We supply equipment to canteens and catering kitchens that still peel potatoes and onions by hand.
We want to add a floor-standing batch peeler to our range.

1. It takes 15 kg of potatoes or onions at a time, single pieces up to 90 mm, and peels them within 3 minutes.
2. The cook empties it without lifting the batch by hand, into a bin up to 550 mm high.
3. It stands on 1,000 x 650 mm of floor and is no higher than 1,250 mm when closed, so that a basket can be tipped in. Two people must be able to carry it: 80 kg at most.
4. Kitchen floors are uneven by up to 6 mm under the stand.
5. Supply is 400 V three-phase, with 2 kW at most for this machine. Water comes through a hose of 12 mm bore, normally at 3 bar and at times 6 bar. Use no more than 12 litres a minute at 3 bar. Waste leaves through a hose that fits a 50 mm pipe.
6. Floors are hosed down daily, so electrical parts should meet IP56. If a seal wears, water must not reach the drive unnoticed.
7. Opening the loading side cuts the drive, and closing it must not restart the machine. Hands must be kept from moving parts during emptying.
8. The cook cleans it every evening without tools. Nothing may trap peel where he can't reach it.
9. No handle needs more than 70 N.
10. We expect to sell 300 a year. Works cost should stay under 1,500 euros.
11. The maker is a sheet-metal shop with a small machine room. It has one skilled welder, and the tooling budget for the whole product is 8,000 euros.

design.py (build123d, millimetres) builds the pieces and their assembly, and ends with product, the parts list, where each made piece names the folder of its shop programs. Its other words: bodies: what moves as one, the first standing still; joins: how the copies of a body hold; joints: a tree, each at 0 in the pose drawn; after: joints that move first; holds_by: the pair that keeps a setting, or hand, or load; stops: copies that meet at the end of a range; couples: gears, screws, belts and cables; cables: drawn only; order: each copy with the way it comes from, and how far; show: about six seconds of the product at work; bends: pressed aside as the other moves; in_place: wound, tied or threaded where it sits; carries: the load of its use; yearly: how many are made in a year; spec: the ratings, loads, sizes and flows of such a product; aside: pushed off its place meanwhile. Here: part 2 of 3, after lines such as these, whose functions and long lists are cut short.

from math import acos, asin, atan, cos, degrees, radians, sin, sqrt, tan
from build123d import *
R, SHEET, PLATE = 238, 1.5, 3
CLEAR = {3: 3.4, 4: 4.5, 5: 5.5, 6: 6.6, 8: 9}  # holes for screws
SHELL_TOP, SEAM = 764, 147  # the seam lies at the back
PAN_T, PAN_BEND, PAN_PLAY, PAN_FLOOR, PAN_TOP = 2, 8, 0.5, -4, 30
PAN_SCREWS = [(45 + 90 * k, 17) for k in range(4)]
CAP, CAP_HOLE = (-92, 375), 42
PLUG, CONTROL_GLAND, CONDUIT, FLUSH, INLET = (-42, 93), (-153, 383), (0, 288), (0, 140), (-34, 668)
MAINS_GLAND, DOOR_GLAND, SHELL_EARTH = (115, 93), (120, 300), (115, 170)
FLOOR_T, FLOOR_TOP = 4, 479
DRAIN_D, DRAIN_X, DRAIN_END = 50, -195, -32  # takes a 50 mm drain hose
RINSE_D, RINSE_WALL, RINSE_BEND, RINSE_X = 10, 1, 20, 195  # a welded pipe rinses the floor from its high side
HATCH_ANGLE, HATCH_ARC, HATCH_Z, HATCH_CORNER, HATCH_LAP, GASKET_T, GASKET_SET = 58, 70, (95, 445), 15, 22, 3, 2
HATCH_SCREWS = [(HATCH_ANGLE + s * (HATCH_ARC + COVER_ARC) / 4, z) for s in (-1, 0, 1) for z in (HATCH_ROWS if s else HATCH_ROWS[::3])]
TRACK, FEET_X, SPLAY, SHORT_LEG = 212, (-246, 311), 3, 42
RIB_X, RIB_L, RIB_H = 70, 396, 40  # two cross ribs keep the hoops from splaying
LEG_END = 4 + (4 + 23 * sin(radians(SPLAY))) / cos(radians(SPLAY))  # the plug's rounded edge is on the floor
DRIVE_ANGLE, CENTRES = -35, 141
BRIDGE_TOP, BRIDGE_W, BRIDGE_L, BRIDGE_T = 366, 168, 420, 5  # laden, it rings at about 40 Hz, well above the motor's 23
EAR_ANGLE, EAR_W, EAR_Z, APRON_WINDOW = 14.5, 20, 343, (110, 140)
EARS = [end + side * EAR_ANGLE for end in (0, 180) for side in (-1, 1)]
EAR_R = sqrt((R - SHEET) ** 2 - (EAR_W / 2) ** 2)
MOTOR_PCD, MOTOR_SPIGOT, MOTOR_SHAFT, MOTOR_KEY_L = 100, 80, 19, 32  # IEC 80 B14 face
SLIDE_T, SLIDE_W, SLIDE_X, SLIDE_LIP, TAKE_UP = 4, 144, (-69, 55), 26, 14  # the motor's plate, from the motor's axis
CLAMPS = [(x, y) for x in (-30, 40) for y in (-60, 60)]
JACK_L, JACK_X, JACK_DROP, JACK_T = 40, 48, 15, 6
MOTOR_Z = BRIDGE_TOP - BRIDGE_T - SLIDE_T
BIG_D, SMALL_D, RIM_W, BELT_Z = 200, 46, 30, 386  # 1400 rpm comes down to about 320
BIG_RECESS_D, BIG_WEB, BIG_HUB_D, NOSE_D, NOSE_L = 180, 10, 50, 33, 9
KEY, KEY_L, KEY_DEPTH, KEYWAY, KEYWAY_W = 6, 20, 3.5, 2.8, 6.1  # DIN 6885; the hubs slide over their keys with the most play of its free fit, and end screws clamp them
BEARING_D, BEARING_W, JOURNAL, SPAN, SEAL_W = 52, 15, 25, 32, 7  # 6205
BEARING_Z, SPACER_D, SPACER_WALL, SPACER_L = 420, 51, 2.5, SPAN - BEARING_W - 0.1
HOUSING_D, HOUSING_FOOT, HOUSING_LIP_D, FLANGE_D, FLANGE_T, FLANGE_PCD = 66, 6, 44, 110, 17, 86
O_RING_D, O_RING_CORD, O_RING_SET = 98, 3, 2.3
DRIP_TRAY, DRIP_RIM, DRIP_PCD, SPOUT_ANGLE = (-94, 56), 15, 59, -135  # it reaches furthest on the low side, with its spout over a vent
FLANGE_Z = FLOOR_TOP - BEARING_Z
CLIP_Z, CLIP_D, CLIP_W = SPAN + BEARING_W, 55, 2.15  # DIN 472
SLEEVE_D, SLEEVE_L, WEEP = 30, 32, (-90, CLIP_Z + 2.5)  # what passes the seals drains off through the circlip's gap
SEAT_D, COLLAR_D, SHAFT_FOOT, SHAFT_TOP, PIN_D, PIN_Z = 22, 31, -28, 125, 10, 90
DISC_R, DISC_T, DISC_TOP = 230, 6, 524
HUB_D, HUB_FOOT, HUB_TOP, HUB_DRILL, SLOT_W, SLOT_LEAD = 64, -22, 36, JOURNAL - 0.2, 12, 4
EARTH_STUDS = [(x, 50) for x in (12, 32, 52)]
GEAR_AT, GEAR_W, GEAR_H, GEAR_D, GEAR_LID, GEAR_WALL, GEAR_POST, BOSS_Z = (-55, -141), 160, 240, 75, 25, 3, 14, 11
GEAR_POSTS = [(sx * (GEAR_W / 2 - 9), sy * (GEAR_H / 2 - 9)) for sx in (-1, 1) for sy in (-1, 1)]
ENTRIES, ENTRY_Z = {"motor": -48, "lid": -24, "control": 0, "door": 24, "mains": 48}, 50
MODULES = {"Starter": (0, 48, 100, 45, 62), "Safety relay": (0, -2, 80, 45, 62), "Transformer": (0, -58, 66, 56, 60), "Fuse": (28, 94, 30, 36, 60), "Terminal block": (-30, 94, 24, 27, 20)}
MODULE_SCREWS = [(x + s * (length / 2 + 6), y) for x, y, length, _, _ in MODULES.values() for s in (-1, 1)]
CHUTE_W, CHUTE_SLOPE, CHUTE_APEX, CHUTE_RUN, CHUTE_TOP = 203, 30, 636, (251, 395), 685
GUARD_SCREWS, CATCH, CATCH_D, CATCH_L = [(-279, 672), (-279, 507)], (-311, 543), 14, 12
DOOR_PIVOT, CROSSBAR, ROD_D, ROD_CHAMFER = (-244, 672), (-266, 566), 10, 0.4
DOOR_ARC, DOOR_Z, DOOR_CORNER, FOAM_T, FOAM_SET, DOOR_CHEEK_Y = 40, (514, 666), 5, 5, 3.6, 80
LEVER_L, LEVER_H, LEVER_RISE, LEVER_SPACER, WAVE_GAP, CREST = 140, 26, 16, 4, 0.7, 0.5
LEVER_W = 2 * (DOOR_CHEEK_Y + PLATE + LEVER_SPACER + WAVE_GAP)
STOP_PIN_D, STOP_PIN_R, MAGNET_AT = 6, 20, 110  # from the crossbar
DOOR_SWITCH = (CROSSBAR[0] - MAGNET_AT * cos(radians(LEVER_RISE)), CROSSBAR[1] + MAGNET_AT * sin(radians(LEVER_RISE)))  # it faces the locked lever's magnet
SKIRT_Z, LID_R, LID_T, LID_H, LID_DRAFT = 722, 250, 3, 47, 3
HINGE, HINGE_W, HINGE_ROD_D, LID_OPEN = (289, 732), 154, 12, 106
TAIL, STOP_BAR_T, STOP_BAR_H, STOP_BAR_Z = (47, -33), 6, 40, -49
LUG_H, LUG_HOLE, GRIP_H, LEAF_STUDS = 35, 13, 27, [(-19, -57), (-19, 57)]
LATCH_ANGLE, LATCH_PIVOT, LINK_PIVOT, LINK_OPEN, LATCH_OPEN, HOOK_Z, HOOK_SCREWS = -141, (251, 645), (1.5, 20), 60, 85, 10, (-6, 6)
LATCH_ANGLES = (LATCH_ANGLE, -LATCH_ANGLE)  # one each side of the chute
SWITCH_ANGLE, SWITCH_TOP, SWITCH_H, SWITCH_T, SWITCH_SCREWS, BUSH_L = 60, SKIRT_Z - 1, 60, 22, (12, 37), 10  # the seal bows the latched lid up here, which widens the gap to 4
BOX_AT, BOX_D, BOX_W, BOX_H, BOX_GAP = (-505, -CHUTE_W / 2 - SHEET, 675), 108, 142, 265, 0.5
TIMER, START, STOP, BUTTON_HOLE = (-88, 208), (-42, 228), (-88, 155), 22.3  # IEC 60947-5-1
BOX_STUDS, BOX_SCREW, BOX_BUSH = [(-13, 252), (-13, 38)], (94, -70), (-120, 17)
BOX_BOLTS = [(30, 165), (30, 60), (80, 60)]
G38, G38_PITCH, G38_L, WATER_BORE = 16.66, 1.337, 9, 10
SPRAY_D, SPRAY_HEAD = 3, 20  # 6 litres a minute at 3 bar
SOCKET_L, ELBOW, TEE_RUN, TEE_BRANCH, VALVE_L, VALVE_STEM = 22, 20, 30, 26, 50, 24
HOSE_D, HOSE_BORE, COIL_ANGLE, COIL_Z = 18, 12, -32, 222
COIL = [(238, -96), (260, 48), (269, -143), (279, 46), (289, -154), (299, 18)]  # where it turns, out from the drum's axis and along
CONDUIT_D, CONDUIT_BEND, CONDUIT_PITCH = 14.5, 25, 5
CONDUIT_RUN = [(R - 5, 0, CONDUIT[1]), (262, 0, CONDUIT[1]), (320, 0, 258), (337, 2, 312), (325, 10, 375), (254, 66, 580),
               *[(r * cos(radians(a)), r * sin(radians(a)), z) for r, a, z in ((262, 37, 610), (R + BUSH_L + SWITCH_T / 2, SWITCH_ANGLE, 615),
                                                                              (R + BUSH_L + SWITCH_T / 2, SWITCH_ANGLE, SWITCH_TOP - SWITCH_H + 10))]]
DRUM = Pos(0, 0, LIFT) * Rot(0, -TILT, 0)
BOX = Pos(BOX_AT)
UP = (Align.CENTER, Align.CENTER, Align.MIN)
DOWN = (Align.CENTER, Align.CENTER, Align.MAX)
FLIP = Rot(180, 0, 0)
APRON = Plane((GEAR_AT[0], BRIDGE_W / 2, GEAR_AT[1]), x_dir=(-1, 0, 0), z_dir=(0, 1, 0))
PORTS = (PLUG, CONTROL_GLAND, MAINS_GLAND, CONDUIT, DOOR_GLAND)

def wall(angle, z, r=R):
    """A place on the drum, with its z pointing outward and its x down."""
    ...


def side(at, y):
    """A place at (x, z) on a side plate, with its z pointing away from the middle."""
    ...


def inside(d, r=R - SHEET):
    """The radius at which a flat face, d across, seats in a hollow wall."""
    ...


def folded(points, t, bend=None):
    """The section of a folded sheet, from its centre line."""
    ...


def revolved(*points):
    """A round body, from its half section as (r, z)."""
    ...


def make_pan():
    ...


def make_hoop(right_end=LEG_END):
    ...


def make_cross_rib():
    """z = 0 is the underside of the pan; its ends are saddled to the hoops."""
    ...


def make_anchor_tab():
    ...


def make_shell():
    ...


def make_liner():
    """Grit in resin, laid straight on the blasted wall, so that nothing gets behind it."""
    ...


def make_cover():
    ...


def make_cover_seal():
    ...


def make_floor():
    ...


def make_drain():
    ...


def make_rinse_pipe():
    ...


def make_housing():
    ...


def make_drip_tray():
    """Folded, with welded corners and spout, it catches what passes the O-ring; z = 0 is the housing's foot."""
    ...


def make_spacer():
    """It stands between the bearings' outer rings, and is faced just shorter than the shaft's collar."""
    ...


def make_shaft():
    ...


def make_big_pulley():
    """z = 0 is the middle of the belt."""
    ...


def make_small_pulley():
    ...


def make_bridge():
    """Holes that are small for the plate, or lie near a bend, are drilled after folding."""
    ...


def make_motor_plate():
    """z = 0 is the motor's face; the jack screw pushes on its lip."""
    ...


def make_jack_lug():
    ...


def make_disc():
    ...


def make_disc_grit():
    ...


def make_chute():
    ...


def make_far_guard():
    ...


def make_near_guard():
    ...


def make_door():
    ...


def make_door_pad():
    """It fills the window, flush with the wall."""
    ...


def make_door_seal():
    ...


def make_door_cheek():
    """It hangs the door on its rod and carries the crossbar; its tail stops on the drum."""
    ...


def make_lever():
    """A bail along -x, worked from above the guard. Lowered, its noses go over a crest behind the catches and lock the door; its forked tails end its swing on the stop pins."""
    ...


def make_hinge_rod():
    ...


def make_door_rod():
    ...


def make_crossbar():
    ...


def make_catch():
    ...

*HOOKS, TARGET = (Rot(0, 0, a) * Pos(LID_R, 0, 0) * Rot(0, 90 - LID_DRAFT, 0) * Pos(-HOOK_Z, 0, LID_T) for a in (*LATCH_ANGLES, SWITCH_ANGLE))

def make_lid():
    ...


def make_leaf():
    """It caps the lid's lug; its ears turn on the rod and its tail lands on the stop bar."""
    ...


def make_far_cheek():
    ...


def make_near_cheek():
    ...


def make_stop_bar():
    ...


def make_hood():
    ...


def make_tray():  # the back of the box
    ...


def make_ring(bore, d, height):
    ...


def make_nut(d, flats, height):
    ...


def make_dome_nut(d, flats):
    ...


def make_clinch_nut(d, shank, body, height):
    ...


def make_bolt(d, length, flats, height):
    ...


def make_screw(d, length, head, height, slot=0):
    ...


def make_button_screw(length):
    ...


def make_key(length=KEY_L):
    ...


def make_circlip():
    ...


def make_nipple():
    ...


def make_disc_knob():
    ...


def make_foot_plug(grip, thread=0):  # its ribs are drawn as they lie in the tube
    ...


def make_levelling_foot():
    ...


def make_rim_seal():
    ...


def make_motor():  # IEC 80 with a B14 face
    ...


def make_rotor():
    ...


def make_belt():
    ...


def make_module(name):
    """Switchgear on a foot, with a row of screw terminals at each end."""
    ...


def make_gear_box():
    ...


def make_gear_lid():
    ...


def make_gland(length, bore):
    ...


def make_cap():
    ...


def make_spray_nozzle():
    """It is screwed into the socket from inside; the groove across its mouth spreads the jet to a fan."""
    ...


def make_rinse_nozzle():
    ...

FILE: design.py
def make_elbow():
    """Its legs point along -z and +x from the corner."""
    with BuildPart() as elbow:
        Sphere(9.5)
        Box(12, 20, 12)  # spanner flats
        with Locations(FLIP, Rot(0, 90, 0)):
            Cylinder(9.5, ELBOW, align=UP)
            Cylinder(G38 / 2, ELBOW + G38_L, align=UP)
        with Locations(FLIP * Pos(0, 0, -5), Rot(0, 90, 0) * Pos(0, 0, -5)):
            Cylinder(WATER_BORE / 2, 2 * ELBOW, align=UP, mode=Mode.SUBTRACT)
    return elbow.part

def make_tee():
    ports = ((Rot(0, 0, 0), TEE_RUN), (FLIP, TEE_RUN), (Rot(90, 0, 0), TEE_BRANCH))
    with BuildPart() as tee:
        for way, length in ports:
            with Locations(way):
                Cylinder(9.5, length, align=UP)
            with Locations(way * Pos(0, 0, length)):
                Cylinder(11.5, 14, align=DOWN)
                Hole(G38 / 2, G38_L + 2)
        for way, length in ports:
            with Locations(way):
                Cylinder(WATER_BORE / 2, length, align=UP, mode=Mode.SUBTRACT)
    return tee.part


def make_push_fitting():
    with BuildPart() as fitting:
        add(make_nut(0, 19, 7))
        Cylinder(7.5, 15, align=UP)
        Cylinder(G38 / 2, G38_L, align=DOWN)
        Hole(4)
    return fitting.part


def make_flush_elbow():
    """An elbow with a push-in end, which points along -x."""
    with BuildPart() as elbow:
        Cylinder(G38 / 2, G38_L, align=DOWN)
        Cylinder(9, 22, align=UP)
        with Locations(Pos(22, 0, 22) * Rot(0, -90, 0)):
            Cylinder(11, 40, align=UP)
            with Locations((0, 0, 30)):
                add(make_nut(0, 22, 14))
                Cylinder(7.5, 20, align=UP)
                Cylinder(6.5, 24, align=UP)  # release collar
            with Locations((0, 0, 18)):
                Cylinder(4, 36, align=UP, mode=Mode.SUBTRACT)
        with Locations((0, 0, 22)):
            Hole(4, 40)
    return elbow.part


def make_valve():
    """z = 0 is its stem, which points along +x."""
    with BuildPart() as valve:
        with Locations((0, 0, VALVE_STEM - VALVE_L)):
            add(make_nut(0, 22, VALVE_L), rotation=(0, 0, 30))
            Cylinder(HOSE_BORE / 2, 28, align=DOWN)  # hose tail
        Hole(4.5)
        with Locations((0, 0, VALVE_STEM)):
            Hole(G38 / 2, G38_L + 2)
        Sphere(8, mode=Mode.SUBTRACT)
        with Locations(wall(0, 0, 0)):
            Cylinder(3, 20, align=UP, mode=Mode.SUBTRACT)
    return valve.part


def make_valve_lever():
    with BuildPart() as lever:
        with BuildSketch(Plane.YZ.offset(13)), Locations((0, -8)):
            RectangleRounded(17, 36, 4)
        extrude(amount=17)
        with Locations(wall(0, 0, 0)):
            Cylinder(2.95, 13, align=UP)
        Sphere(7.95)
        Hole(4.5)
    return lever.part


def hose_path():
    """Down from the valve, then in half turns round a coil that hangs beside the drum."""
    top = Rot(0, 0, INLET[0]) * Pos(R + SOCKET_L + ELBOW, -TEE_BRANCH - ELBOW, INLET[1] - 2 * ELBOW - TEE_RUN - VALVE_L)
    coil = Rot(0, 0, COIL_ANGLE) * Pos(0, 0, COIL_Z)
    ends = [(coil * Pos(at)).position for at in COIL]
    runs = [Edge.make_line(top.position, (top * Pos(0, 0, -40)).position)]
    for end in ((runs[0] @ 1 + ends[0]) / 2, *ends, (coil * Pos(306, -66, 66)).position):
        runs.append(Edge.make_tangent_arc(runs[-1] @ 1, runs[-1] % 1, end))
    return runs


def make_hose(runs, d, bore):
    with BuildPart() as hose:
        for run in runs:
            with BuildSketch(Plane(run @ 0, z_dir=run % 0)):
                Circle(d / 2)
                Circle(bore / 2, mode=Mode.SUBTRACT)
            if run.geom_type == GeomType.LINE:
                extrude(amount=run.length)
            else:
                revolve(axis=Axis(run.arc_center, (run @ 0 - run.arc_center).cross(run % 0)), revolution_arc=degrees(run.length / run.radius))
    return hose.part


def conduit_path():
    return Wire(FilletPolyline(*CONDUIT_RUN, radius=CONDUIT_BEND).edges())


def make_conduit():
    path = conduit_path()
    ribs = [Plane(path @ (s / path.length), z_dir=path % (s / path.length)) for s in range(0, int(path.length) - 2, CONDUIT_PITCH)]
    rib = make_ring(CONDUIT_D - 4, CONDUIT_D, CONDUIT_PITCH / 2)
    with BuildPart() as conduit:
        add(make_hose(path.edges(), CONDUIT_D - 3, CONDUIT_D - 5))
        add([place * rib for place in ribs])
    return conduit.part


def make_hose_clamp():
    with BuildPart() as clamp:
        add(make_ring(HOSE_D - 0.4, HOSE_D + 1.2, 9))
        with Locations(Pos(0, -HOSE_D / 2 - 3.5, 4.5) * Rot(0, -90, 0)):
            Cylinder(4, 16)
            with Locations((0, 0, 14)):
                add(make_bolt(5, 8, 7, 5))
    return clamp.part


def make_latch_base():
    """z = 0 is the pin between link and lever, and x points away from the drum."""
    back = R - LATCH_PIVOT[0]
    with BuildPart() as base:
        with BuildSketch(Plane.XZ):
            Polygon((back, -8), (5, -8), (5, 6), (back + 3, 26), (back, 26), align=None)
        extrude(amount=11, both=True)
        Cylinder(2.5, 24, rotation=(90, 0, 0))
        with Locations((back + 2, 0, 0)):
            Box(30, 18.4, 80, align=(Align.MIN, Align.CENTER, Align.CENTER), mode=Mode.SUBTRACT)
        with Locations((LINK_PIVOT[0] + 3, 0, LINK_PIVOT[1])):
            Box(LINK_PIVOT[0] + 2 - back, 5, 6, align=(Align.MAX, Align.CENTER, Align.CENTER))
        with Locations(side(LINK_PIVOT, 0)):
            Cylinder(1.5, 12)
    return base.part


def make_latch_link():
    """It draws the lever down by 8, goes past centre, and lands with its heel on the base."""
    heel, top = R + 2 - LATCH_PIVOT[0], Vector(LINK_PIVOT)
    with BuildPart() as link:
        with BuildSketch(Plane.XZ):
            SlotCenterPoint(top / 2, top, 7)
            Polygon((0, 5), (0, 14), (heel, 11), (heel, 8), align=None)
            with Locations(top):
                Circle(1.55, mode=Mode.SUBTRACT)
        extrude(amount=6, both=True)
        with Locations((0, 0, 4)):
            Box(40, 5.4, 40, align=UP, mode=Mode.SUBTRACT)
        Cylinder(2.5, 18, rotation=(90, 0, 0))
    return link.part


def make_latch_lever():
    with BuildPart() as lever:
        with BuildSketch(Plane.XZ):
            Polygon((-5, -6), (7, -6), (7, 61), (-5, 61), (-5, 57), (1, 55), (4, 55), (4, 48), (-5, 42), align=None)
        extrude(amount=9, both=True)
        Box(11, 12.4, 60, mode=Mode.SUBTRACT)  # room for the link
        Cylinder(2.55, 24, rotation=(90, 0, 0), mode=Mode.SUBTRACT)
    return lever.part


def make_hook():
    """The latch's catch plate; z = 0 is the edge of the lid's skirt, and x the drum's radius."""
    lean, lip = tan(radians(LID_DRAFT)), LATCH_PIVOT[1] + 55 - SKIRT_Z - SHEET / 2
    x = LID_R + (LID_T + SHEET / 2) / cos(radians(LID_DRAFT))
    with BuildPart() as hook:
        with BuildSketch(Plane.XZ):
            add(folded([(x - 24 * lean, 24), (x + 3 * lean, -3), (244.5, -12), (244.5, lip), (LATCH_PIVOT[0] + 3, lip)], SHEET, 0.5))
        extrude(amount=11, both=True)
        fillet(hook.edges().filter_by(lambda e: e.center().Z > 23 and e.length < 2), 6)
        with Locations(*[Rot(0, 0, -LATCH_ANGLE) * HOOKS[0] * Pos(0, y) for y in HOOK_SCREWS]):
            Cylinder(CLEAR[3] / 2, 10, mode=Mode.SUBTRACT)
    return hook.part


def make_lid_switch():
    """It senses the magnet above its end at x = 0."""
    with BuildPart() as switch:
        Box(SWITCH_H, 26, SWITCH_T, align=(Align.MIN, Align.CENTER, Align.MIN))
        with Locations(*[(x, 0) for x in SWITCH_SCREWS]):
            Hole(CLEAR[5] / 2)
        with Locations(wall(0, SWITCH_T / 2, SWITCH_H)):
            Hole(CONDUIT_D / 2, 10)
    return switch.part


def make_target():  # it is out of range after about 5 degrees of the lid's swing, as the skirt comes level with the rim
    with BuildPart() as target:
        Box(2 * HOOK_Z, 26, 12, align=UP)
        with Locations(*[Pos(0, y) * FLIP for y in HOOK_SCREWS]):
            Hole(1.5, 8)
    return target.part


def make_panel_body(d, height):
    """A unit for a 22 mm hole, with its bezel and two terminals."""
    with BuildPart() as body:
        add(revolved((0, -40), (10, -40), (10, -16), (11, -16), (11, 0), (d / 2, 0), (d / 2, height - 1), (d / 2 - 1, height), (8, height), (8, -10), (0, -10)))
        with Locations((0, -5, -40), (0, 5, -40)):
            Box(4, 2, 6, align=DOWN)
        if d > 40:
            with Locations((0, 0, height)), PolarLocations(d / 2 - 5, 11, 45, 270, endpoint=True):
                Box(5, 0.8, 0.8, mode=Mode.SUBTRACT)  # half minutes
    return body.part


def make_button(height):
    return revolved((0, -7), (7.9, -7), (7.9, height - 0.5), (7.4, height), (0, height))


def make_knob():
    with BuildPart() as knob:
        add(revolved((0, -9.9), (7.95, -9.9), (7.95, 5.2), (16, 5.2), (15, 21), (0, 21)))
        with Locations(Pos(0, 0, 21) * Rot(0, 0, 45) * Pos(9, 0)):
            Box(12, 1.2, 1.6, mode=Mode.SUBTRACT)  # pointer
    return knob.part


# Places
DRIVE = DRUM * Rot(0, 0, DRIVE_ANGLE)
BRIDGE = DRIVE * Pos(0, 0, BRIDGE_TOP)
MOTOR = DRIVE * Pos(CENTRES, 0, MOTOR_Z)
SLIDE = MOTOR * Pos(0, 0, SLIDE_T + BRIDGE_T)
JACK = DRIVE * wall(180, BRIDGE_TOP - BRIDGE_T - JACK_DROP, -JACK_X)
GEAR = BRIDGE * APRON.location
SPINDLE = DRUM * Pos(0, 0, BEARING_Z)
DISC = DRUM * Pos(0, 0, DISC_TOP)
WEEP_HOLE = SPINDLE * wall(*WEEP, HOUSING_D / 2)
WEB = DRUM * Pos(0, 0, BELT_Z + RIM_W / 2 - BIG_WEB) * FLIP
LID = DRUM * Pos(0, 0, SKIRT_Z)
PIVOT = DRUM * Pos(HINGE[0], 0, HINGE[1])
LATCHES = [DRUM * Rot(0, 0, a) * Pos(LATCH_PIVOT[0], 0, LATCH_PIVOT[1]) for a in LATCH_ANGLES]
LID_SENSOR = DRUM * wall(SWITCH_ANGLE, SWITCH_TOP, R + BUSH_L)
DOOR = DRUM * Pos(DOOR_PIVOT[0], 0, DOOR_PIVOT[1])
LEVER = DRUM * Pos(CROSSBAR[0], 0, CROSSBAR[1])
BAIL = LEVER * Rot(0, LEVER_RISE, 0)
MAGNET = BAIL * side((-MAGNET_AT, 0), LEVER_W / 2 + PLATE)
DOOR_SENSOR = DRUM * side(DOOR_SWITCH, CHUTE_W / 2 + SHEET)
WATER = DRUM * Rot(0, 0, INLET[0]) * Pos(R + SOCKET_L + ELBOW, 0, INLET[1])

TEE = WATER * Pos(0, 0, -ELBOW - TEE_RUN)
VALVE = TEE * Pos(0, -TEE_BRANCH - ELBOW, -ELBOW - VALVE_STEM)
SPRAY = DRUM * wall(*INLET, inside(SPRAY_HEAD)) * FLIP
RINSE = DRUM * wall(*FLUSH, R + SOCKET_L)
HOSE_END = DRUM * Plane(hose_path()[-1] @ 1, z_dir=-(hose_path()[-1] % 1)).location
EARTHS = [*[BRIDGE * Pos(*at, -BRIDGE_T) * FLIP for at in EARTH_STUDS], DRUM * wall(*SHELL_EARTH, inside(10)) * FLIP]
LEGS = [Pos(x, y, 0) * Rot(0, lean, 0) for y in (-TRACK, TRACK) for x, lean in zip(FEET_X, (SPLAY, -SPLAY))]
PANEL = {at: BOX * Pos(0, *at) * Rot(0, -90, 0) for at in (TIMER, START, STOP, *BOX_STUDS)}

LEAF_TOP = SKIRT_Z + LUG_H + LID_T + PLATE - HINGE[1]
SIDES, SQUARE = (-1, 1), [Rot(0, 0, 45 + 90 * k) for k in range(4)]

if __name__ == "__main__":
    hex6, hex6_long = make_bolt(6, 12, 10, 4), make_bolt(6, 16, 10, 4)
    slotted6, button6, pan5 = make_screw(6, 10, 12, 3.6, 1.6), make_button_screw(12), make_screw(5, 10, 9.5, 3.7)
    slotted8, pan4, pan3 = make_screw(8, 16, 16, 4.8, 2), make_screw(4, 8, 8, 3.1), make_screw(3, 10, 5.6, 2.4)
    washer6, washer5, washer3, wide6 = make_ring(6.4, 12, 1.6), make_ring(5.3, 10, 1), make_ring(3.2, 7, 0.5), make_ring(6.6, 22, 2)
    nut6, nut5, nut3, nut20, nut22 = make_nut(6, 10, 5.2), make_nut(5, 8, 4.7), make_nut(3, 5.5, 2.4), make_nut(20, 26, 6), make_nut(22, 27, 5)
    clinch6, clinch5 = make_clinch_nut(6, 8.7, 11, 4), make_clinch_nut(5, 6.4, 8.7, 2)
    inner, outer = make_ring(JOURNAL, 33.6, BEARING_W), make_ring(34.2, BEARING_D, BEARING_W)
    plug, gland, elbow, socket = make_foot_plug(0.5), make_gland(42, 10), make_elbow(), make_ring(G38, 26, SOCKET_L)
    cheek, catch, button_body = make_door_cheek(), make_catch(), make_panel_body(29, 8)
    door_spacer, nylon, wave = make_ring(10.3, 16, 16.7), make_ring(10.3, 20, LEVER_SPACER), make_ring(10.5, 20, 0.5)
    rib, stud4, dome4, shaft_seal = make_cross_rib(), make_ring(0, 4, 8), make_dome_nut(4, 7), make_ring(SLEEVE_D - 0.2, BEARING_D + 0.2, SEAL_W)
    latch_base, latch_link, latch_lever, hook = make_latch_base(), make_latch_link(), make_latch_lever(), make_hook()
    half = CHUTE_W / 2
    assembly = Compound(children=[
        DRUM * make_shell(),  # Shell-1
        DRUM * Pos(0, 0, PAN_FLOOR) * make_pan(),  # Base pan-1
        Pos(0, -TRACK, 0) * make_hoop(SHORT_LEG),  # Near hoop-1
        Pos(0, TRACK, 0) * make_hoop(),  # Far hoop-1
        *[DRUM * Pos(s * RIB_X, 0, PAN_FLOOR - PAN_T) * rib for s in SIDES],  # Cross rib
        LEGS[0] * Pos(0, 0, LEG_END + 1) * make_anchor_tab(),  # Anchor tab-1
        *[LEGS[k] * Pos(0, 0, LEG_END) * plug for k in (0, 2, 3)],  # Foot plug
        LEGS[1] * Pos(0, 0, SHORT_LEG) * make_foot_plug(0.04, 10),  # Foot insert-1
        LEGS[1] * Pos(0, 0, 1) * make_levelling_foot(),  # Levelling foot-1
        *[DRUM * wall(*at, inside(11)) * FLIP * clinch6 for at in PAN_SCREWS],  # Shell nut
        *[DRUM * wall(*at, R + PAN_PLAY + PAN_T) * washer6 for at in PAN_SCREWS],  # Pan washer
        *[DRUM * wall(*at, R + PAN_PLAY + PAN_T + 1.6) * hex6 for at in PAN_SCREWS],  # Pan screw
        DRUM * Pos(0, 0, FLOOR_TOP) * make_floor(),  # Chamber floor-1
        DRUM * Pos(DRAIN_X, 0, DRAIN_END) * make_drain(),  # Drain pipe-1
        DRUM * make_liner(),  # Abrasive liner-1
        *[DRUM * wall(*at, inside(8.7)) * FLIP * clinch5 for at in HATCH_SCREWS],  # Cover nut
        DRUM * make_cover_seal(),  # Cover seal-1
        DRUM * make_cover(),  # Service cover-1
        *[DRUM * wall(*at, R + GASKET_SET + SHEET) * pan5 for at in HATCH_SCREWS],  # Cover screw
        DRUM * Pos(0, 0, FLOOR_TOP + O_RING_SET / 2) * Torus((O_RING_D + O_RING_CORD) / 2, O_RING_CORD / 2),  # Housing O-ring-1
        SPINDLE * make_housing(),  # Bearing housing-1
        *[DRUM * k * Pos(FLANGE_PCD / 2, 0, FLOOR_TOP - FLOOR_T) * FLIP * make_bolt(6, 14, 10, 4) for k in SQUARE],  # Housing screw
        SPINDLE * make_shaft(),  # Shaft-1
        *[SPINDLE * Pos(0, 0, z) * inner for z in (0, SPAN)],  # Bearing inner ring
        *[SPINDLE * Pos(0, 0, z) * outer for z in (0, SPAN)],  # Bearing outer ring
        SPINDLE * Pos(0, 0, BEARING_W) * make_spacer(),  # Bearing spacer-1
        SPINDLE * Pos(0, 0, CLIP_Z + 0.1) * make_circlip(),  # Circlip-1
        SPINDLE * Pos(0, 0, CLIP_Z) * make_ring(JOURNAL, SLEEVE_D, SLEEVE_L),  # Seal sleeve-1
        *[SPINDLE * Pos(0, 0, FLANGE_Z + FLANGE_T - k * SEAL_W) * shaft_seal for k in (2, 1)],  # Shaft seal
        SPINDLE * Pos(0, 0, CLIP_Z + SLEEVE_L - 2) * make_ring(SLEEVE_D - 0.5, HUB_D, 2),  # Slinger-1
        WEEP_HOLE * make_nipple(),  # Weep nipple-1
        SPINDLE * Pos(0, 0, -HOUSING_FOOT) * make_drip_tray(),  # Drip tray-1
        *[SPINDLE * Rot(0, 0, 120 * k) * Pos(DRIP_PCD / 2, 0, -HOUSING_FOOT - SHEET) * FLIP * make_screw(3, 8, 5.6, 2.4) for k in range(3)],  # Drip screw
        SPINDLE * wall(90, PIN_Z, -30) * make_ring(0, PIN_D, 60),  # Drive pin-1
        DISC * make_disc(),  # Peeling disc-1
        DISC * make_disc_grit(),  # Disc abrasive-1
        DISC * Pos(0, 0, HUB_TOP) * make_disc_knob(),  # Disc knob-1
        SPINDLE * wall(0, SHAFT_FOOT / 2, SEAT_D / 2 - KEY_DEPTH) * make_key(),  # Key-1
        DRUM * Pos(0, 0, BELT_Z) * make_big_pulley(),  # Big pulley-1
        WEB * make_ring(9, 28, 3),  # Shaft washer-1
        WEB * Pos(0, 0, 3) * make_ring(8.1, 14.8, 2),  # Lock washer-1
        WEB * Pos(0, 0, 5) * make_bolt(8, 20, 13, 5.3),  # Shaft screw-1
        BRIDGE * make_bridge(),  # Motor bridge-1
        *[DRIVE * wall(a, EAR_Z, EAR_R - BRIDGE_T) * FLIP * clinch6 for a in EARS],  # Bridge nut
        *[DRIVE * wall(a, EAR_Z) * make_screw(6, 12, 12, 3.6, 1.6) for a in EARS],  # Bridge screw
        MOTOR * make_motor(),  # Motor-1
        MOTOR * make_rotor(),  # Motor shaft-1
        MOTOR * make_motor_plate(),  # Motor plate-1
        *[MOTOR * k * Pos(MOTOR_PCD / 2, 0, SLIDE_T) * washer6 for k in SQUARE],  # Motor washer
        *[MOTOR * k * Pos(MOTOR_PCD / 2, 0, SLIDE_T + 1.6) * hex6_long for k in SQUARE],  # Motor screw
        *[MOTOR * Pos(at) * FLIP * clinch6 for at in CLAMPS],  # Clamp nut
        *[SLIDE * Pos(at) * washer6 for at in CLAMPS],  # Clamp washer
        *[SLIDE * Pos(*at, 1.6) * hex6_long for at in CLAMPS],  # Clamp screw
        JACK * Pos(0, 0, -JACK_T) * make_jack_lug(),  # Jack lug-1
        JACK * nut6,  # Jack nut-1
        JACK * Pos(0, 0, JACK_X + JACK_L - CENTRES - SLIDE_X[0]) * make_bolt(6, JACK_L, 10, 4),  # Jack screw-1
        DRIVE * Pos(CENTRES, 0, BELT_Z) * make_small_pulley(),  # Small pulley-1
        DRIVE * Pos(CENTRES, 0, BELT_Z + RIM_W / 2) * wide6,  # Pulley washer-1
        DRIVE * Pos(CENTRES, 0, BELT_Z + RIM_W / 2 + 2) * hex6_long,  # Pulley screw-1
        DRIVE * Pos(0, 0, BELT_Z) * make_belt(),  # Belt-1
        GEAR * make_gear_box(),  # Switchgear box-1
        *[GEAR * Pos(*at, -BRIDGE_T) * FLIP * make_screw(4, 16, 8, 3.1) for at in GEAR_POSTS],  # Apron screw
        GEAR * Pos(*MODULES["Starter"][:2], BOSS_Z) * make_module("Starter"),  # Starter-1
        GEAR * Pos(*MODULES["Safety relay"][:2], BOSS_Z) * make_module("Safety relay"),  # Safety relay-1
        GEAR * Pos(*MODULES["Transformer"][:2], BOSS_Z) * make_module("Transformer"),  # Transformer-1
        GEAR * Pos(*MODULES["Fuse"][:2], BOSS_Z) * make_module("Fuse"),  # Fuse-1
        GEAR * Pos(*MODULES["Terminal block"][:2], BOSS_Z) * make_module("Terminal block"),  # Terminal block-1
        *[GEAR * Pos(*at, BOSS_Z + 2) * make_screw(3.5, 9.5, 6.6, 2.9) for at in MODULE_SCREWS],  # Module screw
        GEAR * Pos(0, 0, GEAR_D + GEAR_LID) * FLIP * make_gear_lid(),  # Switchgear lid-1
        *[GEAR * Pos(*at, GEAR_D + GEAR_LID) * make_screw(4, 35, 8, 3.1) for at in GEAR_POSTS],  # Switchgear screw
        *[at * Pos(0, 0, -t) * make_ring(0, 5, 12) for at, t in zip(EARTHS, (BRIDGE_T, BRIDGE_T, BRIDGE_T, SHEET))],  # Earth stud
        *[at * washer5 for at in EARTHS],  # Earth lug
        *[at * Pos(0, 0, 1) * make_ring(5.3, 10, 0.6) for at in EARTHS],  # Toothed washer
        *[at * Pos(0, 0, 1.6) * nut5 for at in EARTHS],  # Earth nut
        DRUM * wall(*CAP) * make_cap(),  # Inspection cap-1
        DRUM * wall(*PLUG) * make_screw(20, 10, 26, 3, 1.5),  # Blanking plug-1
        *[DRUM * wall(*at) * gland for at in (CONTROL_GLAND, MAINS_GLAND)],  # Cable gland
        DRUM * wall(*CONDUIT) * make_gland(14, CONDUIT_D),  # Conduit gland-1
        DRUM * wall(*DOOR_GLAND) * make_gland(24, 6),  # Switch gland-1
        RINSE * make_flush_elbow(),  # Flush elbow-1
        *[DRUM * wall(*at, inside(26)) * FLIP * nut20 for at in PORTS],  # Lock nut
        *[DRUM * wall(*at) * socket for at in (INLET, FLUSH)],  # Socket
        SPRAY * make_spray_nozzle(),  # Spray nozzle-1
        DRUM * make_rinse_pipe(),  # Rinse pipe-1
        DRUM * Pos(RINSE_X, 0, FLOOR_TOP) * make_rinse_nozzle(),  # Rinse nozzle-1
        *[at * elbow for at in (WATER * Rot(0, 0, 180), TEE * Pos(0, -TEE_BRANCH - ELBOW) * Rot(0, 0, 90))],  # Elbow
        TEE * make_tee(),  # Tee-1
        TEE * Pos(0, 0, -TEE_RUN) * FLIP * make_push_fitting(),  # Push fitting-1
        VALVE * make_valve(),  # Valve-1
        VALVE * make_valve_lever(),  # Valve lever-1
        DRUM * make_hose(hose_path(), HOSE_D, HOSE_BORE),  # Hose-1
        *[at * make_hose_clamp() for at in (VALVE * Pos(0, 0, VALVE_STEM - VALVE_L - 22) * Rot(0, 0, 10), HOSE_END)],  # Hose clamp
        DRUM * make_chute(),  # Chute-1
        DRUM * make_near_guard(),  # Near guard-1
        DRUM * make_far_guard(),  # Far guard-1
        *[DRUM * side(at, s * (half + SHEET)) * slotted6 for s in SIDES for at in GUARD_SCREWS],  # Guard screw
        *[DRUM * side(at, s * (half - SHEET)) * FLIP * nut6 for s in SIDES for at in GUARD_SCREWS],  # Guard nut
        *[DRUM * side(CATCH, s * (half - SHEET)) * FLIP * wide6 for s in SIDES],  # Catch seat
        *[DRUM * side(CATCH, s * (half - SHEET - 2 - CATCH_L / 2)) * catch for s in SIDES],  # Catch
        *[DRUM * side(CATCH, s * (half + SHEET)) * washer6 for s in SIDES],  # Catch washer
        *[DRUM * side(CATCH, s * (half + SHEET + 1.6)) * make_button_screw(16) for s in SIDES],  # Catch screw
        DOOR_SENSOR * Pos(0, 0, -SHEET - 4) * make_ring(0, 12, 40),  # Door switch-1
        *[at * make_nut(12, 17, 4) for at in (DOOR_SENSOR, DOOR_SENSOR * Pos(0, 0, -SHEET) * FLIP)],  # Switch nut
        DRUM * make_door(),  # Door-1
        DRUM * make_door_pad(),  # Door abrasive-1
        DRUM * make_door_seal(),  # Door seal-1
        *[DOOR * Pos(0, s * (DOOR_CHEEK_Y + PLATE / 2)) * Rot(90, 0, 0) * cheek for s in SIDES],  # Door cheek
        DOOR * Rot(90, 0, 0) * make_door_rod(),  # Door rod-1
        *[DOOR * side((0, 0), s * (half - SHEET)) * FLIP * door_spacer for s in SIDES],  # Door spacer
        *[DOOR * side((0, 0), s * half) * hex6 for s in SIDES],  # Door screw
        *[LEVER * side((STOP_PIN_R, 0), s * DOOR_CHEEK_Y) * make_ring(0, STOP_PIN_D, 12) for s in SIDES],  # Stop pin
        BAIL * make_lever(),  # Door lever-1
        MAGNET * make_screw(4, 10, 16, 5),  # Door magnet-1
        MAGNET * Pos(0, 0, -PLATE) * FLIP * make_nut(4, 7, 5),  # Magnet nut-1
        LEVER * Rot(90, 0, 0) * make_crossbar(),  # Crossbar-1
        *[LEVER * side((0, 0), s * (DOOR_CHEEK_Y + PLATE)) * nylon for s in SIDES],  # Lever washer
        *[LEVER * side((0, 0), s * (LEVER_W / 2 - 0.1)) * FLIP * wave for s in SIDES],  # Wave washer
        *[LEVER * side((0, 0), s * (LEVER_W / 2 + PLATE)) * button6 for s in SIDES],  # Lever screw
        DRUM * Pos(0, 0, SHELL_TOP) * make_rim_seal(),  # Rim seal-1
        LID * make_lid(),  # Lid-1
        PIVOT * make_leaf(),  # Hinge leaf-1
        PIVOT * make_near_cheek(),  # Near hinge cheek-1
        PIVOT * make_far_cheek(),  # Far hinge cheek-1
        DRUM * wall(0, HINGE[1] + STOP_BAR_Z) * make_stop_bar(),  # Stop bar-1
        PIVOT * Rot(90, 0, 0) * make_hinge_rod(),  # Hinge rod-1
        *[PIVOT * side((0, 0), s * (HINGE_W / 2 + PLATE)) * slotted8 for s in SIDES],  # Hinge screw
        *[PIVOT * Pos(*at, LEAF_TOP) * FLIP * make_ring(0, 5, 15) for at in LEAF_STUDS],  # Leaf stud
        *[PIVOT * Pos(*at, LEAF_TOP - PLATE - LID_T) * FLIP * washer5 for at in LEAF_STUDS],  # Leaf washer
        *[PIVOT * Pos(*at, LEAF_TOP - PLATE - LID_T - 1) * FLIP * make_nut(5, 8, 6.2) for at in LEAF_STUDS],  # Leaf nut
        LID * TARGET * make_target(),  # Lid target-1

        *[LID * place * Pos(0, y, -LID_T - 0.2) * FLIP * washer3 for place in (*HOOKS, TARGET) for y in HOOK_SCREWS],  # Skirt washer
        *[LID * TARGET * Pos(0, y, -LID_T - 0.7) * FLIP * pan3 for y in HOOK_SCREWS],  # Target screw
        *[LID_SENSOR * Pos(x, 0, -BUSH_L) * make_ring(5, 12, BUSH_L) for x in SWITCH_SCREWS],  # Switch bush
        LID_SENSOR * make_lid_switch(),  # Lid switch-1
        *[LID_SENSOR * Pos(x, 0, SWITCH_T) * make_screw(5, 30, 9.5, 3.7) for x in SWITCH_SCREWS],  # Switch screw
        DRUM * make_conduit(),  # Conduit-1

        *[place * latch_base for place in LATCHES],  # Latch base
        *[place * latch_link for place in LATCHES],  # Latch link
        *[place * latch_lever for place in LATCHES],  # Latch lever
        *[LID * Rot(0, 0, a) * hook for a in LATCH_ANGLES],  # Latch hook
        *[LID * place * Pos(0, y, -LID_T - 0.7) * FLIP * pan3 for place in HOOKS for y in HOOK_SCREWS],  # Hook screw
        *[LID * place * Pos(0, y, SHEET) * nut3 for place in HOOKS for y in HOOK_SCREWS],  # Hook nut
        BOX * make_tray(),  # Box tray-1
        BOX * make_hood(),  # Box hood-1
        *[BOX * side(at, -SHEET) * clinch5 for at in BOX_BOLTS],  # Tray nut
        *[BOX * Pos(0, SHEET) * side(at, -SHEET) * Pos(0, 0, -SHEET) * FLIP * make_screw(5, 8, 9.5, 2.75) for at in BOX_BOLTS],  # Tray screw
        *[PANEL[at] * Pos(0, 0, -2 * SHEET) * stud4 for at in BOX_STUDS],  # Hood stud
        *[PANEL[at] * make_ring(4.3, 9, 0.8) for at in BOX_STUDS],  # Hood washer
        *[PANEL[at] * Pos(0, 0, 0.8) * dome4 for at in BOX_STUDS],  # Hood nut
        BOX * Pos(*BOX_SCREW, 2 * SHEET) * make_clinch_nut(4, 5.4, 7.9, 2),  # Lip nut-1
        BOX * Pos(BOX_SCREW) * FLIP * pan4,  # Hood screw-1
        BOX * wall(0, BOX_BUSH[1], BOX_D) * Pos(0, BOX_BUSH[0]) * revolved((5, 2), (9, 2), (9, 0), (7, 0), (7, -SHEET), (9, -SHEET), (8, -8), (5, -8)),  # Cable grommet-1
        PANEL[TIMER] * make_panel_body(54, 5),  # Timer-1
        PANEL[TIMER] * make_knob(),  # Timer knob-1
        PANEL[START] * button_body,  # Start switch-1
        PANEL[START] * make_button(9),  # Start button-1
        PANEL[STOP] * button_body,  # Stop switch-1
        PANEL[STOP] * make_button(17),  # Stop button-1
        *[PANEL[at] * Pos(0, 0, -SHEET) * FLIP * nut22 for at in (TIMER, START, STOP)],  # Panel nut
    ])


def at(place, x=0, y=0, z=0):
    return list((place * Pos(x, y, z)).position)


def way(place, x=0, y=0, z=1):
    return list((place * Pos(x, y, z)).position - place.position)


def each(name, count=4):
    return [f"{name}-{k + 1}" for k in range(count)]


def put(names, place, direction=(0, 0, 1), travel=30):
    return {"put": names if isinstance(names, list) else [names], "from": way(place, *direction), "travel": travel}


def put_via(name, *moves):
    return {"put": [name], "path": list(moves)}


def put_round(name, places, direction=(0, 0, 1), travel=30, first=1):
    return [put(f"{name}-{k + first}", place, direction, travel) for k, place in enumerate(places)]


def made(folder, material="stainless steel 304", finish="stainless steel", **more):
    return {"folder": folder, "material": material, "finish": finish, **more}


def bought(name, material=None, finish="stainless steel", *threads, **more):
    return {"bought": name, "finish": finish, **({"material": material} if material else {}), **({"threads": list(threads)} if threads else {}), **more}


def thread(male, d, pitch, start, end):
    start, end = ([0, 0, p] if isinstance(p, (int, float)) else p for p in (start, end))
    return {"male": male, "d": d, "pitch": pitch, "from": start, "to": end}


def slotted(d, pitch, length):
    return bought(f"slotted pan screw ISO 1580 M{d}x{length} A2 with locking patch", STEEL, "stainless steel", thread(True, d, pitch, 0, -length))


def clinch_nut(d, pitch, height):
    return bought(f"self-clinching nut M{d}, hardened A286, for stainless sheet", None, "stainless steel", thread(False, d, pitch, height, -0.9))


def clinch_stud(d, pitch, length):  # its flush head and ribs are left out
    return bought(f"self-clinching stud M{d}x{length}, hardened A286, for stainless sheet", None, "stainless steel", thread(True, d, pitch, 2, length))


def pipe(male, start, end):
    return thread(male, G38, G38_PITCH, start, end)


def cable(d, finish, *points):
    """Through points given as (place, point, direction)."""
    return {"d": d, "finish": finish, "through": [["frame", at(place, *point), way(place, *direction)] for place, point, direction in points]}


def latched(**pose):
    """Both latches of the lid, worked alike."""
    return {f"{joint} {k}": angle for joint, angle in pose.items() for k in (1, 2)}


def terminal(name, end, row):
    x, y, length, width, height = MODULES[name]
    return x + end * (length / 2 - 5), y + 9 * (row - (width // 9 - 2) / 2), BOSS_Z + height + 4


def reaching(*screw):
    return GEAR, terminal(*screw), DOWNWARD


def entering(gland):
    """Up through a gland of the switchgear's box, and on under its lid."""
    x = ENTRIES[gland]
    return [(GEAR, (x, -GEAR_H / 2 - 20, ENTRY_Z), ACROSS), (GEAR, (x, -GEAR_H / 2 + 4, ENTRY_Z), ACROSS), (GEAR, (x, -GEAR_H / 2 + 38, WIRE_Z), ACROSS)]


def wire(finish, a, b):
    """From one terminal in the switchgear's box to another."""
    a, b = terminal(*a), terminal(*b)
    return cable(2.5, finish, (GEAR, a, UPWARD), (GEAR, ((a[0] + b[0]) / 2, (a[1] + b[1]) / 2, WIRE_Z), (b[0] - a[0], b[1] - a[1], 0)), (GEAR, b, DOWNWARD))


UPWARD, DOWNWARD, OUTWARD, INWARD, ACROSS = (0, 0, 1), (0, 0, -1), (1, 0, 0), (-1, 0, 0), (0, 1, 0)
STEEL, NICKEL, BRASS = "stainless steel 304", "nickel", "brass CW617N"
ON = lambda places, r=R: [DRUM * wall(*p, r) for p in places]
EAR_PLACES = [DRIVE * wall(a, EAR_Z) for a in EARS]
HOOK_PLACES = [LID * place for place in HOOKS for _ in HOOK_SCREWS]
FLANKS = [DRUM * side((0, 0), s) for s in SIDES]
MAINS, CONTROL, SENSOR, DOOR_PORT = ON([MAINS_GLAND, CONTROL_GLAND, CONDUIT, DOOR_GLAND])
GROMMET = BOX * wall(0, BOX_BUSH[1], BOX_D) * Pos(0, BOX_BUSH[0])
WIRE_Z = GEAR_D + GEAR_LID - 11
CONTROL_RUN = [(GROMMET, (0, 0, -25), UPWARD), (GROMMET, (0, 0, 3), UPWARD), (DRUM, (-305, -176, 377), (0.8, 0.6, 0)), (CONTROL, (0, 0, 42), DOWNWARD),
               (CONTROL, (0, 0, -14), DOWNWARD), (DRIVE, (-85, -160, 300), DOWNWARD), (DRIVE, (-55, 40, 45), ACROSS), *entering("control")]
MAINS_RUN = [(Pos(), (-60, 900, 5), (0, -1, 0)), (Pos(), (-110, 620, 280), (0, -0.6, 0.8)), (MAINS, (0, 0, 42), DOWNWARD), (MAINS, (0, 0, -14), DOWNWARD),
             (DRIVE, (-135, 120, 50), OUTWARD), *entering("mains")]
LID_RUN = [*[(DRUM, run @ 1, -(run % 1)) for run in conduit_path().order_edges()[::-1]], (SENSOR, (0, 0, -12), DOWNWARD), (DRUM, (208, 28, 250), DOWNWARD),
           (DRIVE, (60, 150, 45), INWARD), *entering("lid")]
DOOR_RUN = [(DOOR_SENSOR, (0, 0, 34), UPWARD), (DRUM, (-300, 190, 540), (1, 0.3, -1)), (DRUM, (-150, 255, 345), DOWNWARD), (DOOR_PORT, (0, 0, 24), DOWNWARD),
            (DOOR_PORT, (0, 0, -14), DOWNWARD), (DRIVE, (-165, 70, 220), DOWNWARD), (DRIVE, (-100, 90, 40), (1, 1, 0)), *entering("door")]
TO_LUG, FROM_LUG = ([(stud, (0, 5.5, 1.5), (0, s, s)) for stud in EARTHS] for s in SIDES)
GRIT = "silicon carbide F24 (0.7 mm grains) bedded in food-grade epoxy resin"

product = {
    "name": "Batch peeler for onions and potatoes",
    "yearly": 300,
    "pieces": {
        "Shell": made("shell"),
        "Base pan": made("base_pan"),
        "Near hoop": made("near_hoop"),
        "Far hoop": made("far_hoop"),
        "Cross rib": made("cross_rib"),
        "Anchor tab": made("anchor_tab"),
        "Chamber floor": made("chamber_floor"),
        "Drain pipe": made("drain_pipe"),
        "Rinse pipe": made("rinse_pipe"),
        "Service cover": made("service_cover"),
        "Cover seal": made("cover_seal", "foam", "black rubber"),  # closed-cell EPDM, pressed from 3 to 2
        "Bearing housing": made("bearing_housing", "aluminium 6061-T6", "aluminium"),
        "Bearing spacer": made("bearing_spacer", "aluminium 6061-T6", "aluminium"),
        "Drip tray": made("drip_tray"),  # set on a bead of silicone
        "Shaft": made("shaft"),
        "Peeling disc": made("peeling_disc", "aluminium A356", "aluminium"),
        "Big pulley": made("big_pulley", "aluminium 6061-T6", "aluminium"),
        "Small pulley": made("small_pulley", "steel C45", "blackened steel"),
        "Motor bridge": made("motor_bridge"),
        "Motor plate": made("motor_plate"),
        "Jack lug": made("jack_lug"),
        "Chute": made("chute"),
        "Near guard": made("near_guard"),
        "Far guard": made("far_guard"),
        "Catch": made("catch", "stainless steel 303"),
        "Door": made("door"),
        "Door seal": made("door_seal", "foam", "black rubber"),  # closed-cell EPDM, pressed from 5 to 3.6
        "Door cheek": made("door_cheek"),
        "Door rod": made("door_rod", "stainless steel 303"),
        "Door lever": made("door_lever"),
        "Crossbar": made("crossbar", "stainless steel 303"),
        "Lid": made("lid", "PETG", "clear"),
        "Hinge leaf": made("hinge_leaf"),
        "Near hinge cheek": made("near_hinge_cheek"),
        "Far hinge cheek": made("far_hinge_cheek"),
        "Stop bar": made("stop_bar"),
        "Hinge rod": made("hinge_rod", "stainless steel 303"),
        "Box tray": made("box_tray"),
        "Box hood": made("box_hood"),
        # The abrasive is bought as resin and grain, laid on the blasted metal and cured there; the single grains are not drawn
        **{name: bought(GRIT, "epoxy resin", "#b4c0b8 plastic", grams=grams) for name, grams in (("Abrasive liner", 1300), ("Disc abrasive", 650), ("Door abrasive", 250))},
        # Clinch parts are of 32 HRC or more: the usual stainless ones are no harder than the 304 that they go into
        **{name: clinch_nut(6, 1, 4) for name in ("Shell nut", "Bridge nut", "Clamp nut")},
        **{name: clinch_nut(5, 0.8, 2) for name in ("Tray nut", "Cover nut")},
        "Lip nut": clinch_nut(4, 0.7, 2),
        "Earth stud": clinch_stud(5, 0.8, 12),
        "Leaf stud": clinch_stud(5, 0.8, 15),
        "Hood stud": clinch_stud(4, 0.7, 8),
        **{name: bought(size) for size, names in {
            "ISO7089 M6": ("Pan washer", "Motor washer", "Clamp washer", "Catch washer"), "ISO7089 M5": ("Leaf washer",), "ISO7089 M4": ("Hood washer",),
            "ISO7089 M3": ("Skirt washer",), "DIN137 M10": ("Wave washer",), "ISO2338 6x12": ("Stop pin",),
            "ISO4017 M8x20": ("Shaft screw",), "ISO4017 M6x40": ("Jack screw",), "TAPPING 3.5x9.5": ("Module screw",), "ISO7045 M5x10": ("Cover screw",),
            "ISO7045 M4x35": ("Switchgear screw",),
            "ISO4032 M6": ("Guard nut", "Jack nut"), "ISO4032 M5": ("Earth nut",), "ISO4032 M3": ("Hook nut",),
            "ISO7040 M5": ("Leaf nut",), "ISO10511 M4": ("Magnet nut",), "DIN1587 M4": ("Hood nut",),
            "BEARING 6205": ("Bearing inner ring", "Bearing outer ring"),  # sealed, 2RS
        }.items() for name in names},
        **{name: bought(f"{size} A2 with locking patch") for size, names in {  # these turn or are shaken; the patch is polyamide, DIN 267-28, and harms no plastic
            "ISO4017 M6x12": ("Pan screw", "Door screw"), "ISO4017 M6x14": ("Housing screw",),
            "ISO4017 M6x16": ("Motor screw", "Clamp screw", "Pulley screw"), "ISO7380 M6x16": ("Catch screw",),
            "ISO7045 M5x30": ("Switch screw",), "ISO7045 M4x16": ("Apron screw",), "ISO7045 M3x10": ("Target screw", "Hook screw"), "ISO7045 M3x8": ("Drip screw",),
            "ISO7380 M5x8": ("Tray screw",), "ISO7380 M6x12": ("Lever screw",), "ISO7045 M4x8": ("Hood screw",),
        }.items() for name in names},
        "Guard screw": slotted(6, 1, 10),
        "Bridge screw": slotted(6, 1, 12),
        "Hinge screw": slotted(8, 1.25, 16),
        "Housing O-ring": bought("O-ring 98x3", "rubber EPDM", "black rubber"),
        "Drive pin": bought("grooved pin ISO 8740 10x60 C1, hardened", "stainless steel 420"),  # its three ridges are left out
        "Lever washer": bought("nylon spacer 10.3 x 20 x 4", "PA6", "white plastic"),
        "Shaft washer": bought("washer DIN 440 M8 A2", STEEL),
        "Lock washer": bought("spring lock washer DIN 127 M8 A2", STEEL),
        "Toothed washer": bought("toothed lock washer DIN 6798 A M5 A2", STEEL),
        "Pulley washer": bought("washer DIN 440 M6 A2", STEEL),
        "Catch seat": bought("washer DIN 440 M6 A2", STEEL),
        "Door spacer": bought("nylon spacer 10.3 x 16 x 16.7", "PA6", "white plastic"),
        "Key": bought("parallel key DIN 6885 A 6x6x20", STEEL),
        "Circlip": bought("internal circlip DIN 472 52x2", "spring steel", "blackened steel", flexible=True),
        "Shaft seal": bought("shaft seal 30x52x7 with a stainless spring", "rubber FKM", "black rubber"),  # grease is packed between the two
        "Seal sleeve": bought("stainless wear sleeve 25 x 30 x 32, hardened to 55 HRC and plunge-ground", "stainless steel 420"),  # bored like a bearing's ring, 0 to -0.01
        "Slinger": bought("rubber water slinger 64 x 2 for a 30 mm shaft", "rubber EPDM", "black rubber"),
        "Weep nipple": bought("hose nipple M5 for 4 mm tube", BRASS, NICKEL, thread(True, 5, 0.8, 0, -4)),
        "Disc knob": bought("mushroom knob 60 with a stainless M8x12 stud and locking patch", "PA6-GF30", "black plastic", thread(True, 8, 1.25, 0, -12)),
        "Belt": bought("ribbed belt 12 PJ 711", "rubber CR", "black rubber"),
        "Motor": bought(MOTOR_NAME := "three-phase motor 400 V 1150 W 1400 rpm, IEC 80 B14, IP56, with its own fan", "aluminium A380", "grey paint",
                        *[thread(False, 6, 1, at(k, MOTOR_PCD / 2), at(k, MOTOR_PCD / 2, 0, -14)) for k in SQUARE], grams=11500),
        "Motor shaft": bought(MOTOR_NAME, "steel C45", "steel", thread(False, 6, 1, 40, 22)),
        "Switchgear box": bought(BOX_NAME := "enclosure 240 x 160 x 100, IP66, with lid gasket and five cable glands", "PC V0", "light grey plastic",
                                 *[thread(False, 4, 0.7, [*p, a], [*p, b]) for p in GEAR_POSTS for a, b in ((0, 12), (GEAR_D, GEAR_D - 12))]),
        "Switchgear lid": bought(BOX_NAME, "PC V0", "light grey plastic"),
        "Starter": bought("contactor 400 V 9 A with 24 V DC 2.4 W coil and suppressor diode, holding contact and overload relay 2.5 to 4 A", "PA6 V0", "grey plastic", grams=400),
        "Safety relay": bought("two-channel safety relay 24 V DC for magnetic switches", "PA6 V0", "yellow plastic", grams=150),
        "Transformer": bought("short-circuit-proof control transformer with rectifier, 400 V to 24 V DC 20 VA", "PA6 V0", "black plastic", grams=600),
        "Fuse": bought("two-pole fuse holder with fuses 500 V 1 A", "PA6 V0", "grey plastic", grams=60),
        "Terminal block": bought("two-way through terminal block 400 V", "PA6 V0", "grey plastic", grams=20),
        "Earth lug": bought("earth ring terminal M5", "copper", "tin"),
        "Foot plug": bought("ribbed foot plug for tube 50 x 2", "TPE", "black rubber"),
        "Foot insert": bought("ribbed tube insert 50 x 2 with M10 thread", "PA6", "black plastic", thread(False, 10, 1.5, -8, 20)),
        "Levelling foot": bought("levelling foot 48 with M10x50 stem", "PA6", "black plastic", thread(True, 10, 1.5, 18, 68)),
        "Rim seal": bought("EPDM edge seal with a hollow bulb of skinned closed-cell sponge and a steel clip for 1.5 mm sheet, joined to a ring", "foam", "black rubber"),
        "Inspection cap": bought("push-in hole plug 42 with spring fingers", "stainless spring steel 301", flexible=True),
        "Blanking plug": bought("slotted blanking plug M20x1.5", "PA6", "light grey plastic", thread(True, 20, 1.5, 0, -10)),
        "Cable gland": bought("cable gland M20x1.5 with strain relief", "PA6", "light grey plastic", thread(True, 20, 1.5, 0, -12)),
        "Switch gland": bought("cable gland M20x1.5 with strain relief, for 6 mm", "PA6", "light grey plastic", thread(True, 20, 1.5, 0, -12)),
        "Conduit gland": bought("push-in conduit gland M20x1.5", "PA6", "light grey plastic", thread(True, 20, 1.5, 0, -12)),
        "Lock nut": bought("lock nut M20x1.5", "PA6", "light grey plastic", thread(False, 20, 1.5, 0, 6)),
        "Cable grommet": bought("strain-relief grommet for a 14 mm hole", "rubber EPDM", "black rubber"),
        "Flush elbow": bought("push-in elbow G3/8 for 8 mm tube", BRASS, NICKEL, pipe(True, 0, -G38_L)),
        "Socket": bought("weld socket G3/8", STEEL, "stainless steel", pipe(False, 0, SOCKET_L)),
        "Spray nozzle": bought("flat-fan nozzle G3/8, 6 l/min at 3 bar", "stainless steel 303", "stainless steel", pipe(True, 0, -G38_L - 1)),
        "Rinse nozzle": bought("weld-on rinse nozzle with two jets, 2 l/min at 3 bar", STEEL),
        "Elbow": bought("elbow G3/8 male", BRASS, NICKEL, pipe(True, -ELBOW, -ELBOW - G38_L), pipe(True, [ELBOW, 0, 0], [ELBOW + G38_L, 0, 0])),
        "Tee": bought("tee G3/8 female", BRASS, NICKEL, *[pipe(False, s * TEE_RUN, s * (TEE_RUN - 11)) for s in SIDES], pipe(False, [0, -TEE_BRANCH, 0], [0, 11 - TEE_BRANCH, 0])),
        "Push fitting": bought("push-in non-return valve G3/8 for 8 mm tube", BRASS, NICKEL, pipe(True, 0, -G38_L)),
        "Valve": bought(VALVE_NAME := "mini ball valve G3/8 with 12 mm hose tail, 16 bar", BRASS, NICKEL, pipe(False, VALVE_STEM, VALVE_STEM - 11)),
        "Valve lever": bought(VALVE_NAME, "PA6", "black plastic"),
        "Hose": bought("braided hose 12 x 18, 10 bar", "TPE", "#e4e4e4 plastic"),  # the tap needs a backflow preventer
        "Conduit": bought("corrugated conduit 10 x 14.5", "PA6", "black plastic"),
        "Hose clamp": bought("worm-drive hose clamp 12-20", STEEL),
        "Latch base": bought(LATCH_NAME := "weld-on over-centre toggle latch", STEEL),
        "Latch link": bought(LATCH_NAME, STEEL),
        "Latch lever": bought(LATCH_NAME, STEEL),
        "Latch hook": bought("cranked catch plate for a toggle latch", STEEL),
        "Lid target": bought("coded magnet for a safety switch", "PA6-GF30", "black plastic", *[thread(False, 3, 0.5, [0, y, 0], [0, y, 8]) for y in HOOK_SCREWS], grams=20),
        "Lid switch": bought("coded magnetic safety switch 24 V 0.4 A, IP56, two reed contacts, on at 5 mm and off at 15", "PA6-GF30", "black plastic", grams=60),
        "Switch bush": bought("weld-on bush 12 x 10 with M5 thread", STEEL, "stainless steel", thread(False, 5, 0.8, 0, BUSH_L)),
        "Door magnet": bought("coded magnet 16 x 5 with an M4 stud", STEEL, "stainless steel", thread(True, 4, 0.7, 0, -10)),
        "Door switch": bought("coded magnetic safety switch M12 24 V 0.4 A, IP56, reed contact, on at 4 mm and off at 10", STEEL, "stainless steel", thread(True, 12, 1, 0, 35), grams=30),
        "Switch nut": bought("thin nut M12x1 A2", STEEL, "stainless steel", thread(False, 12, 1, 0, 4)),
        "Timer": bought(TIMER_NAME := "clockwork timer with a 24 V make contact, 0 to 5 minutes, for a 22 mm hole, IP56 at the panel", "PA6", "black plastic", thread(True, 22, 1.5, 0, -16)),
        "Timer knob": bought(TIMER_NAME, "ABS", "black plastic"),
        "Start switch": bought(START_NAME := "push button 22 mm, 24 V, make contact, IP56 at the panel", "PA6", "light grey plastic", thread(True, 22, 1.5, 0, -16)),
        "Start button": bought(START_NAME, "ABS", "white plastic"),
        "Stop switch": bought(STOP_NAME := "push button 22 mm, 24 V, break contact, IP56 at the panel", "PA6", "light grey plastic", thread(True, 22, 1.5, 0, -16)),
        "Stop button": bought(STOP_NAME, "ABS", "#e04a30 plastic"),
        "Panel nut": bought("panel nut M22x1.5", "PA6", "black plastic", thread(False, 22, 1.5, 0, 5)),
    },
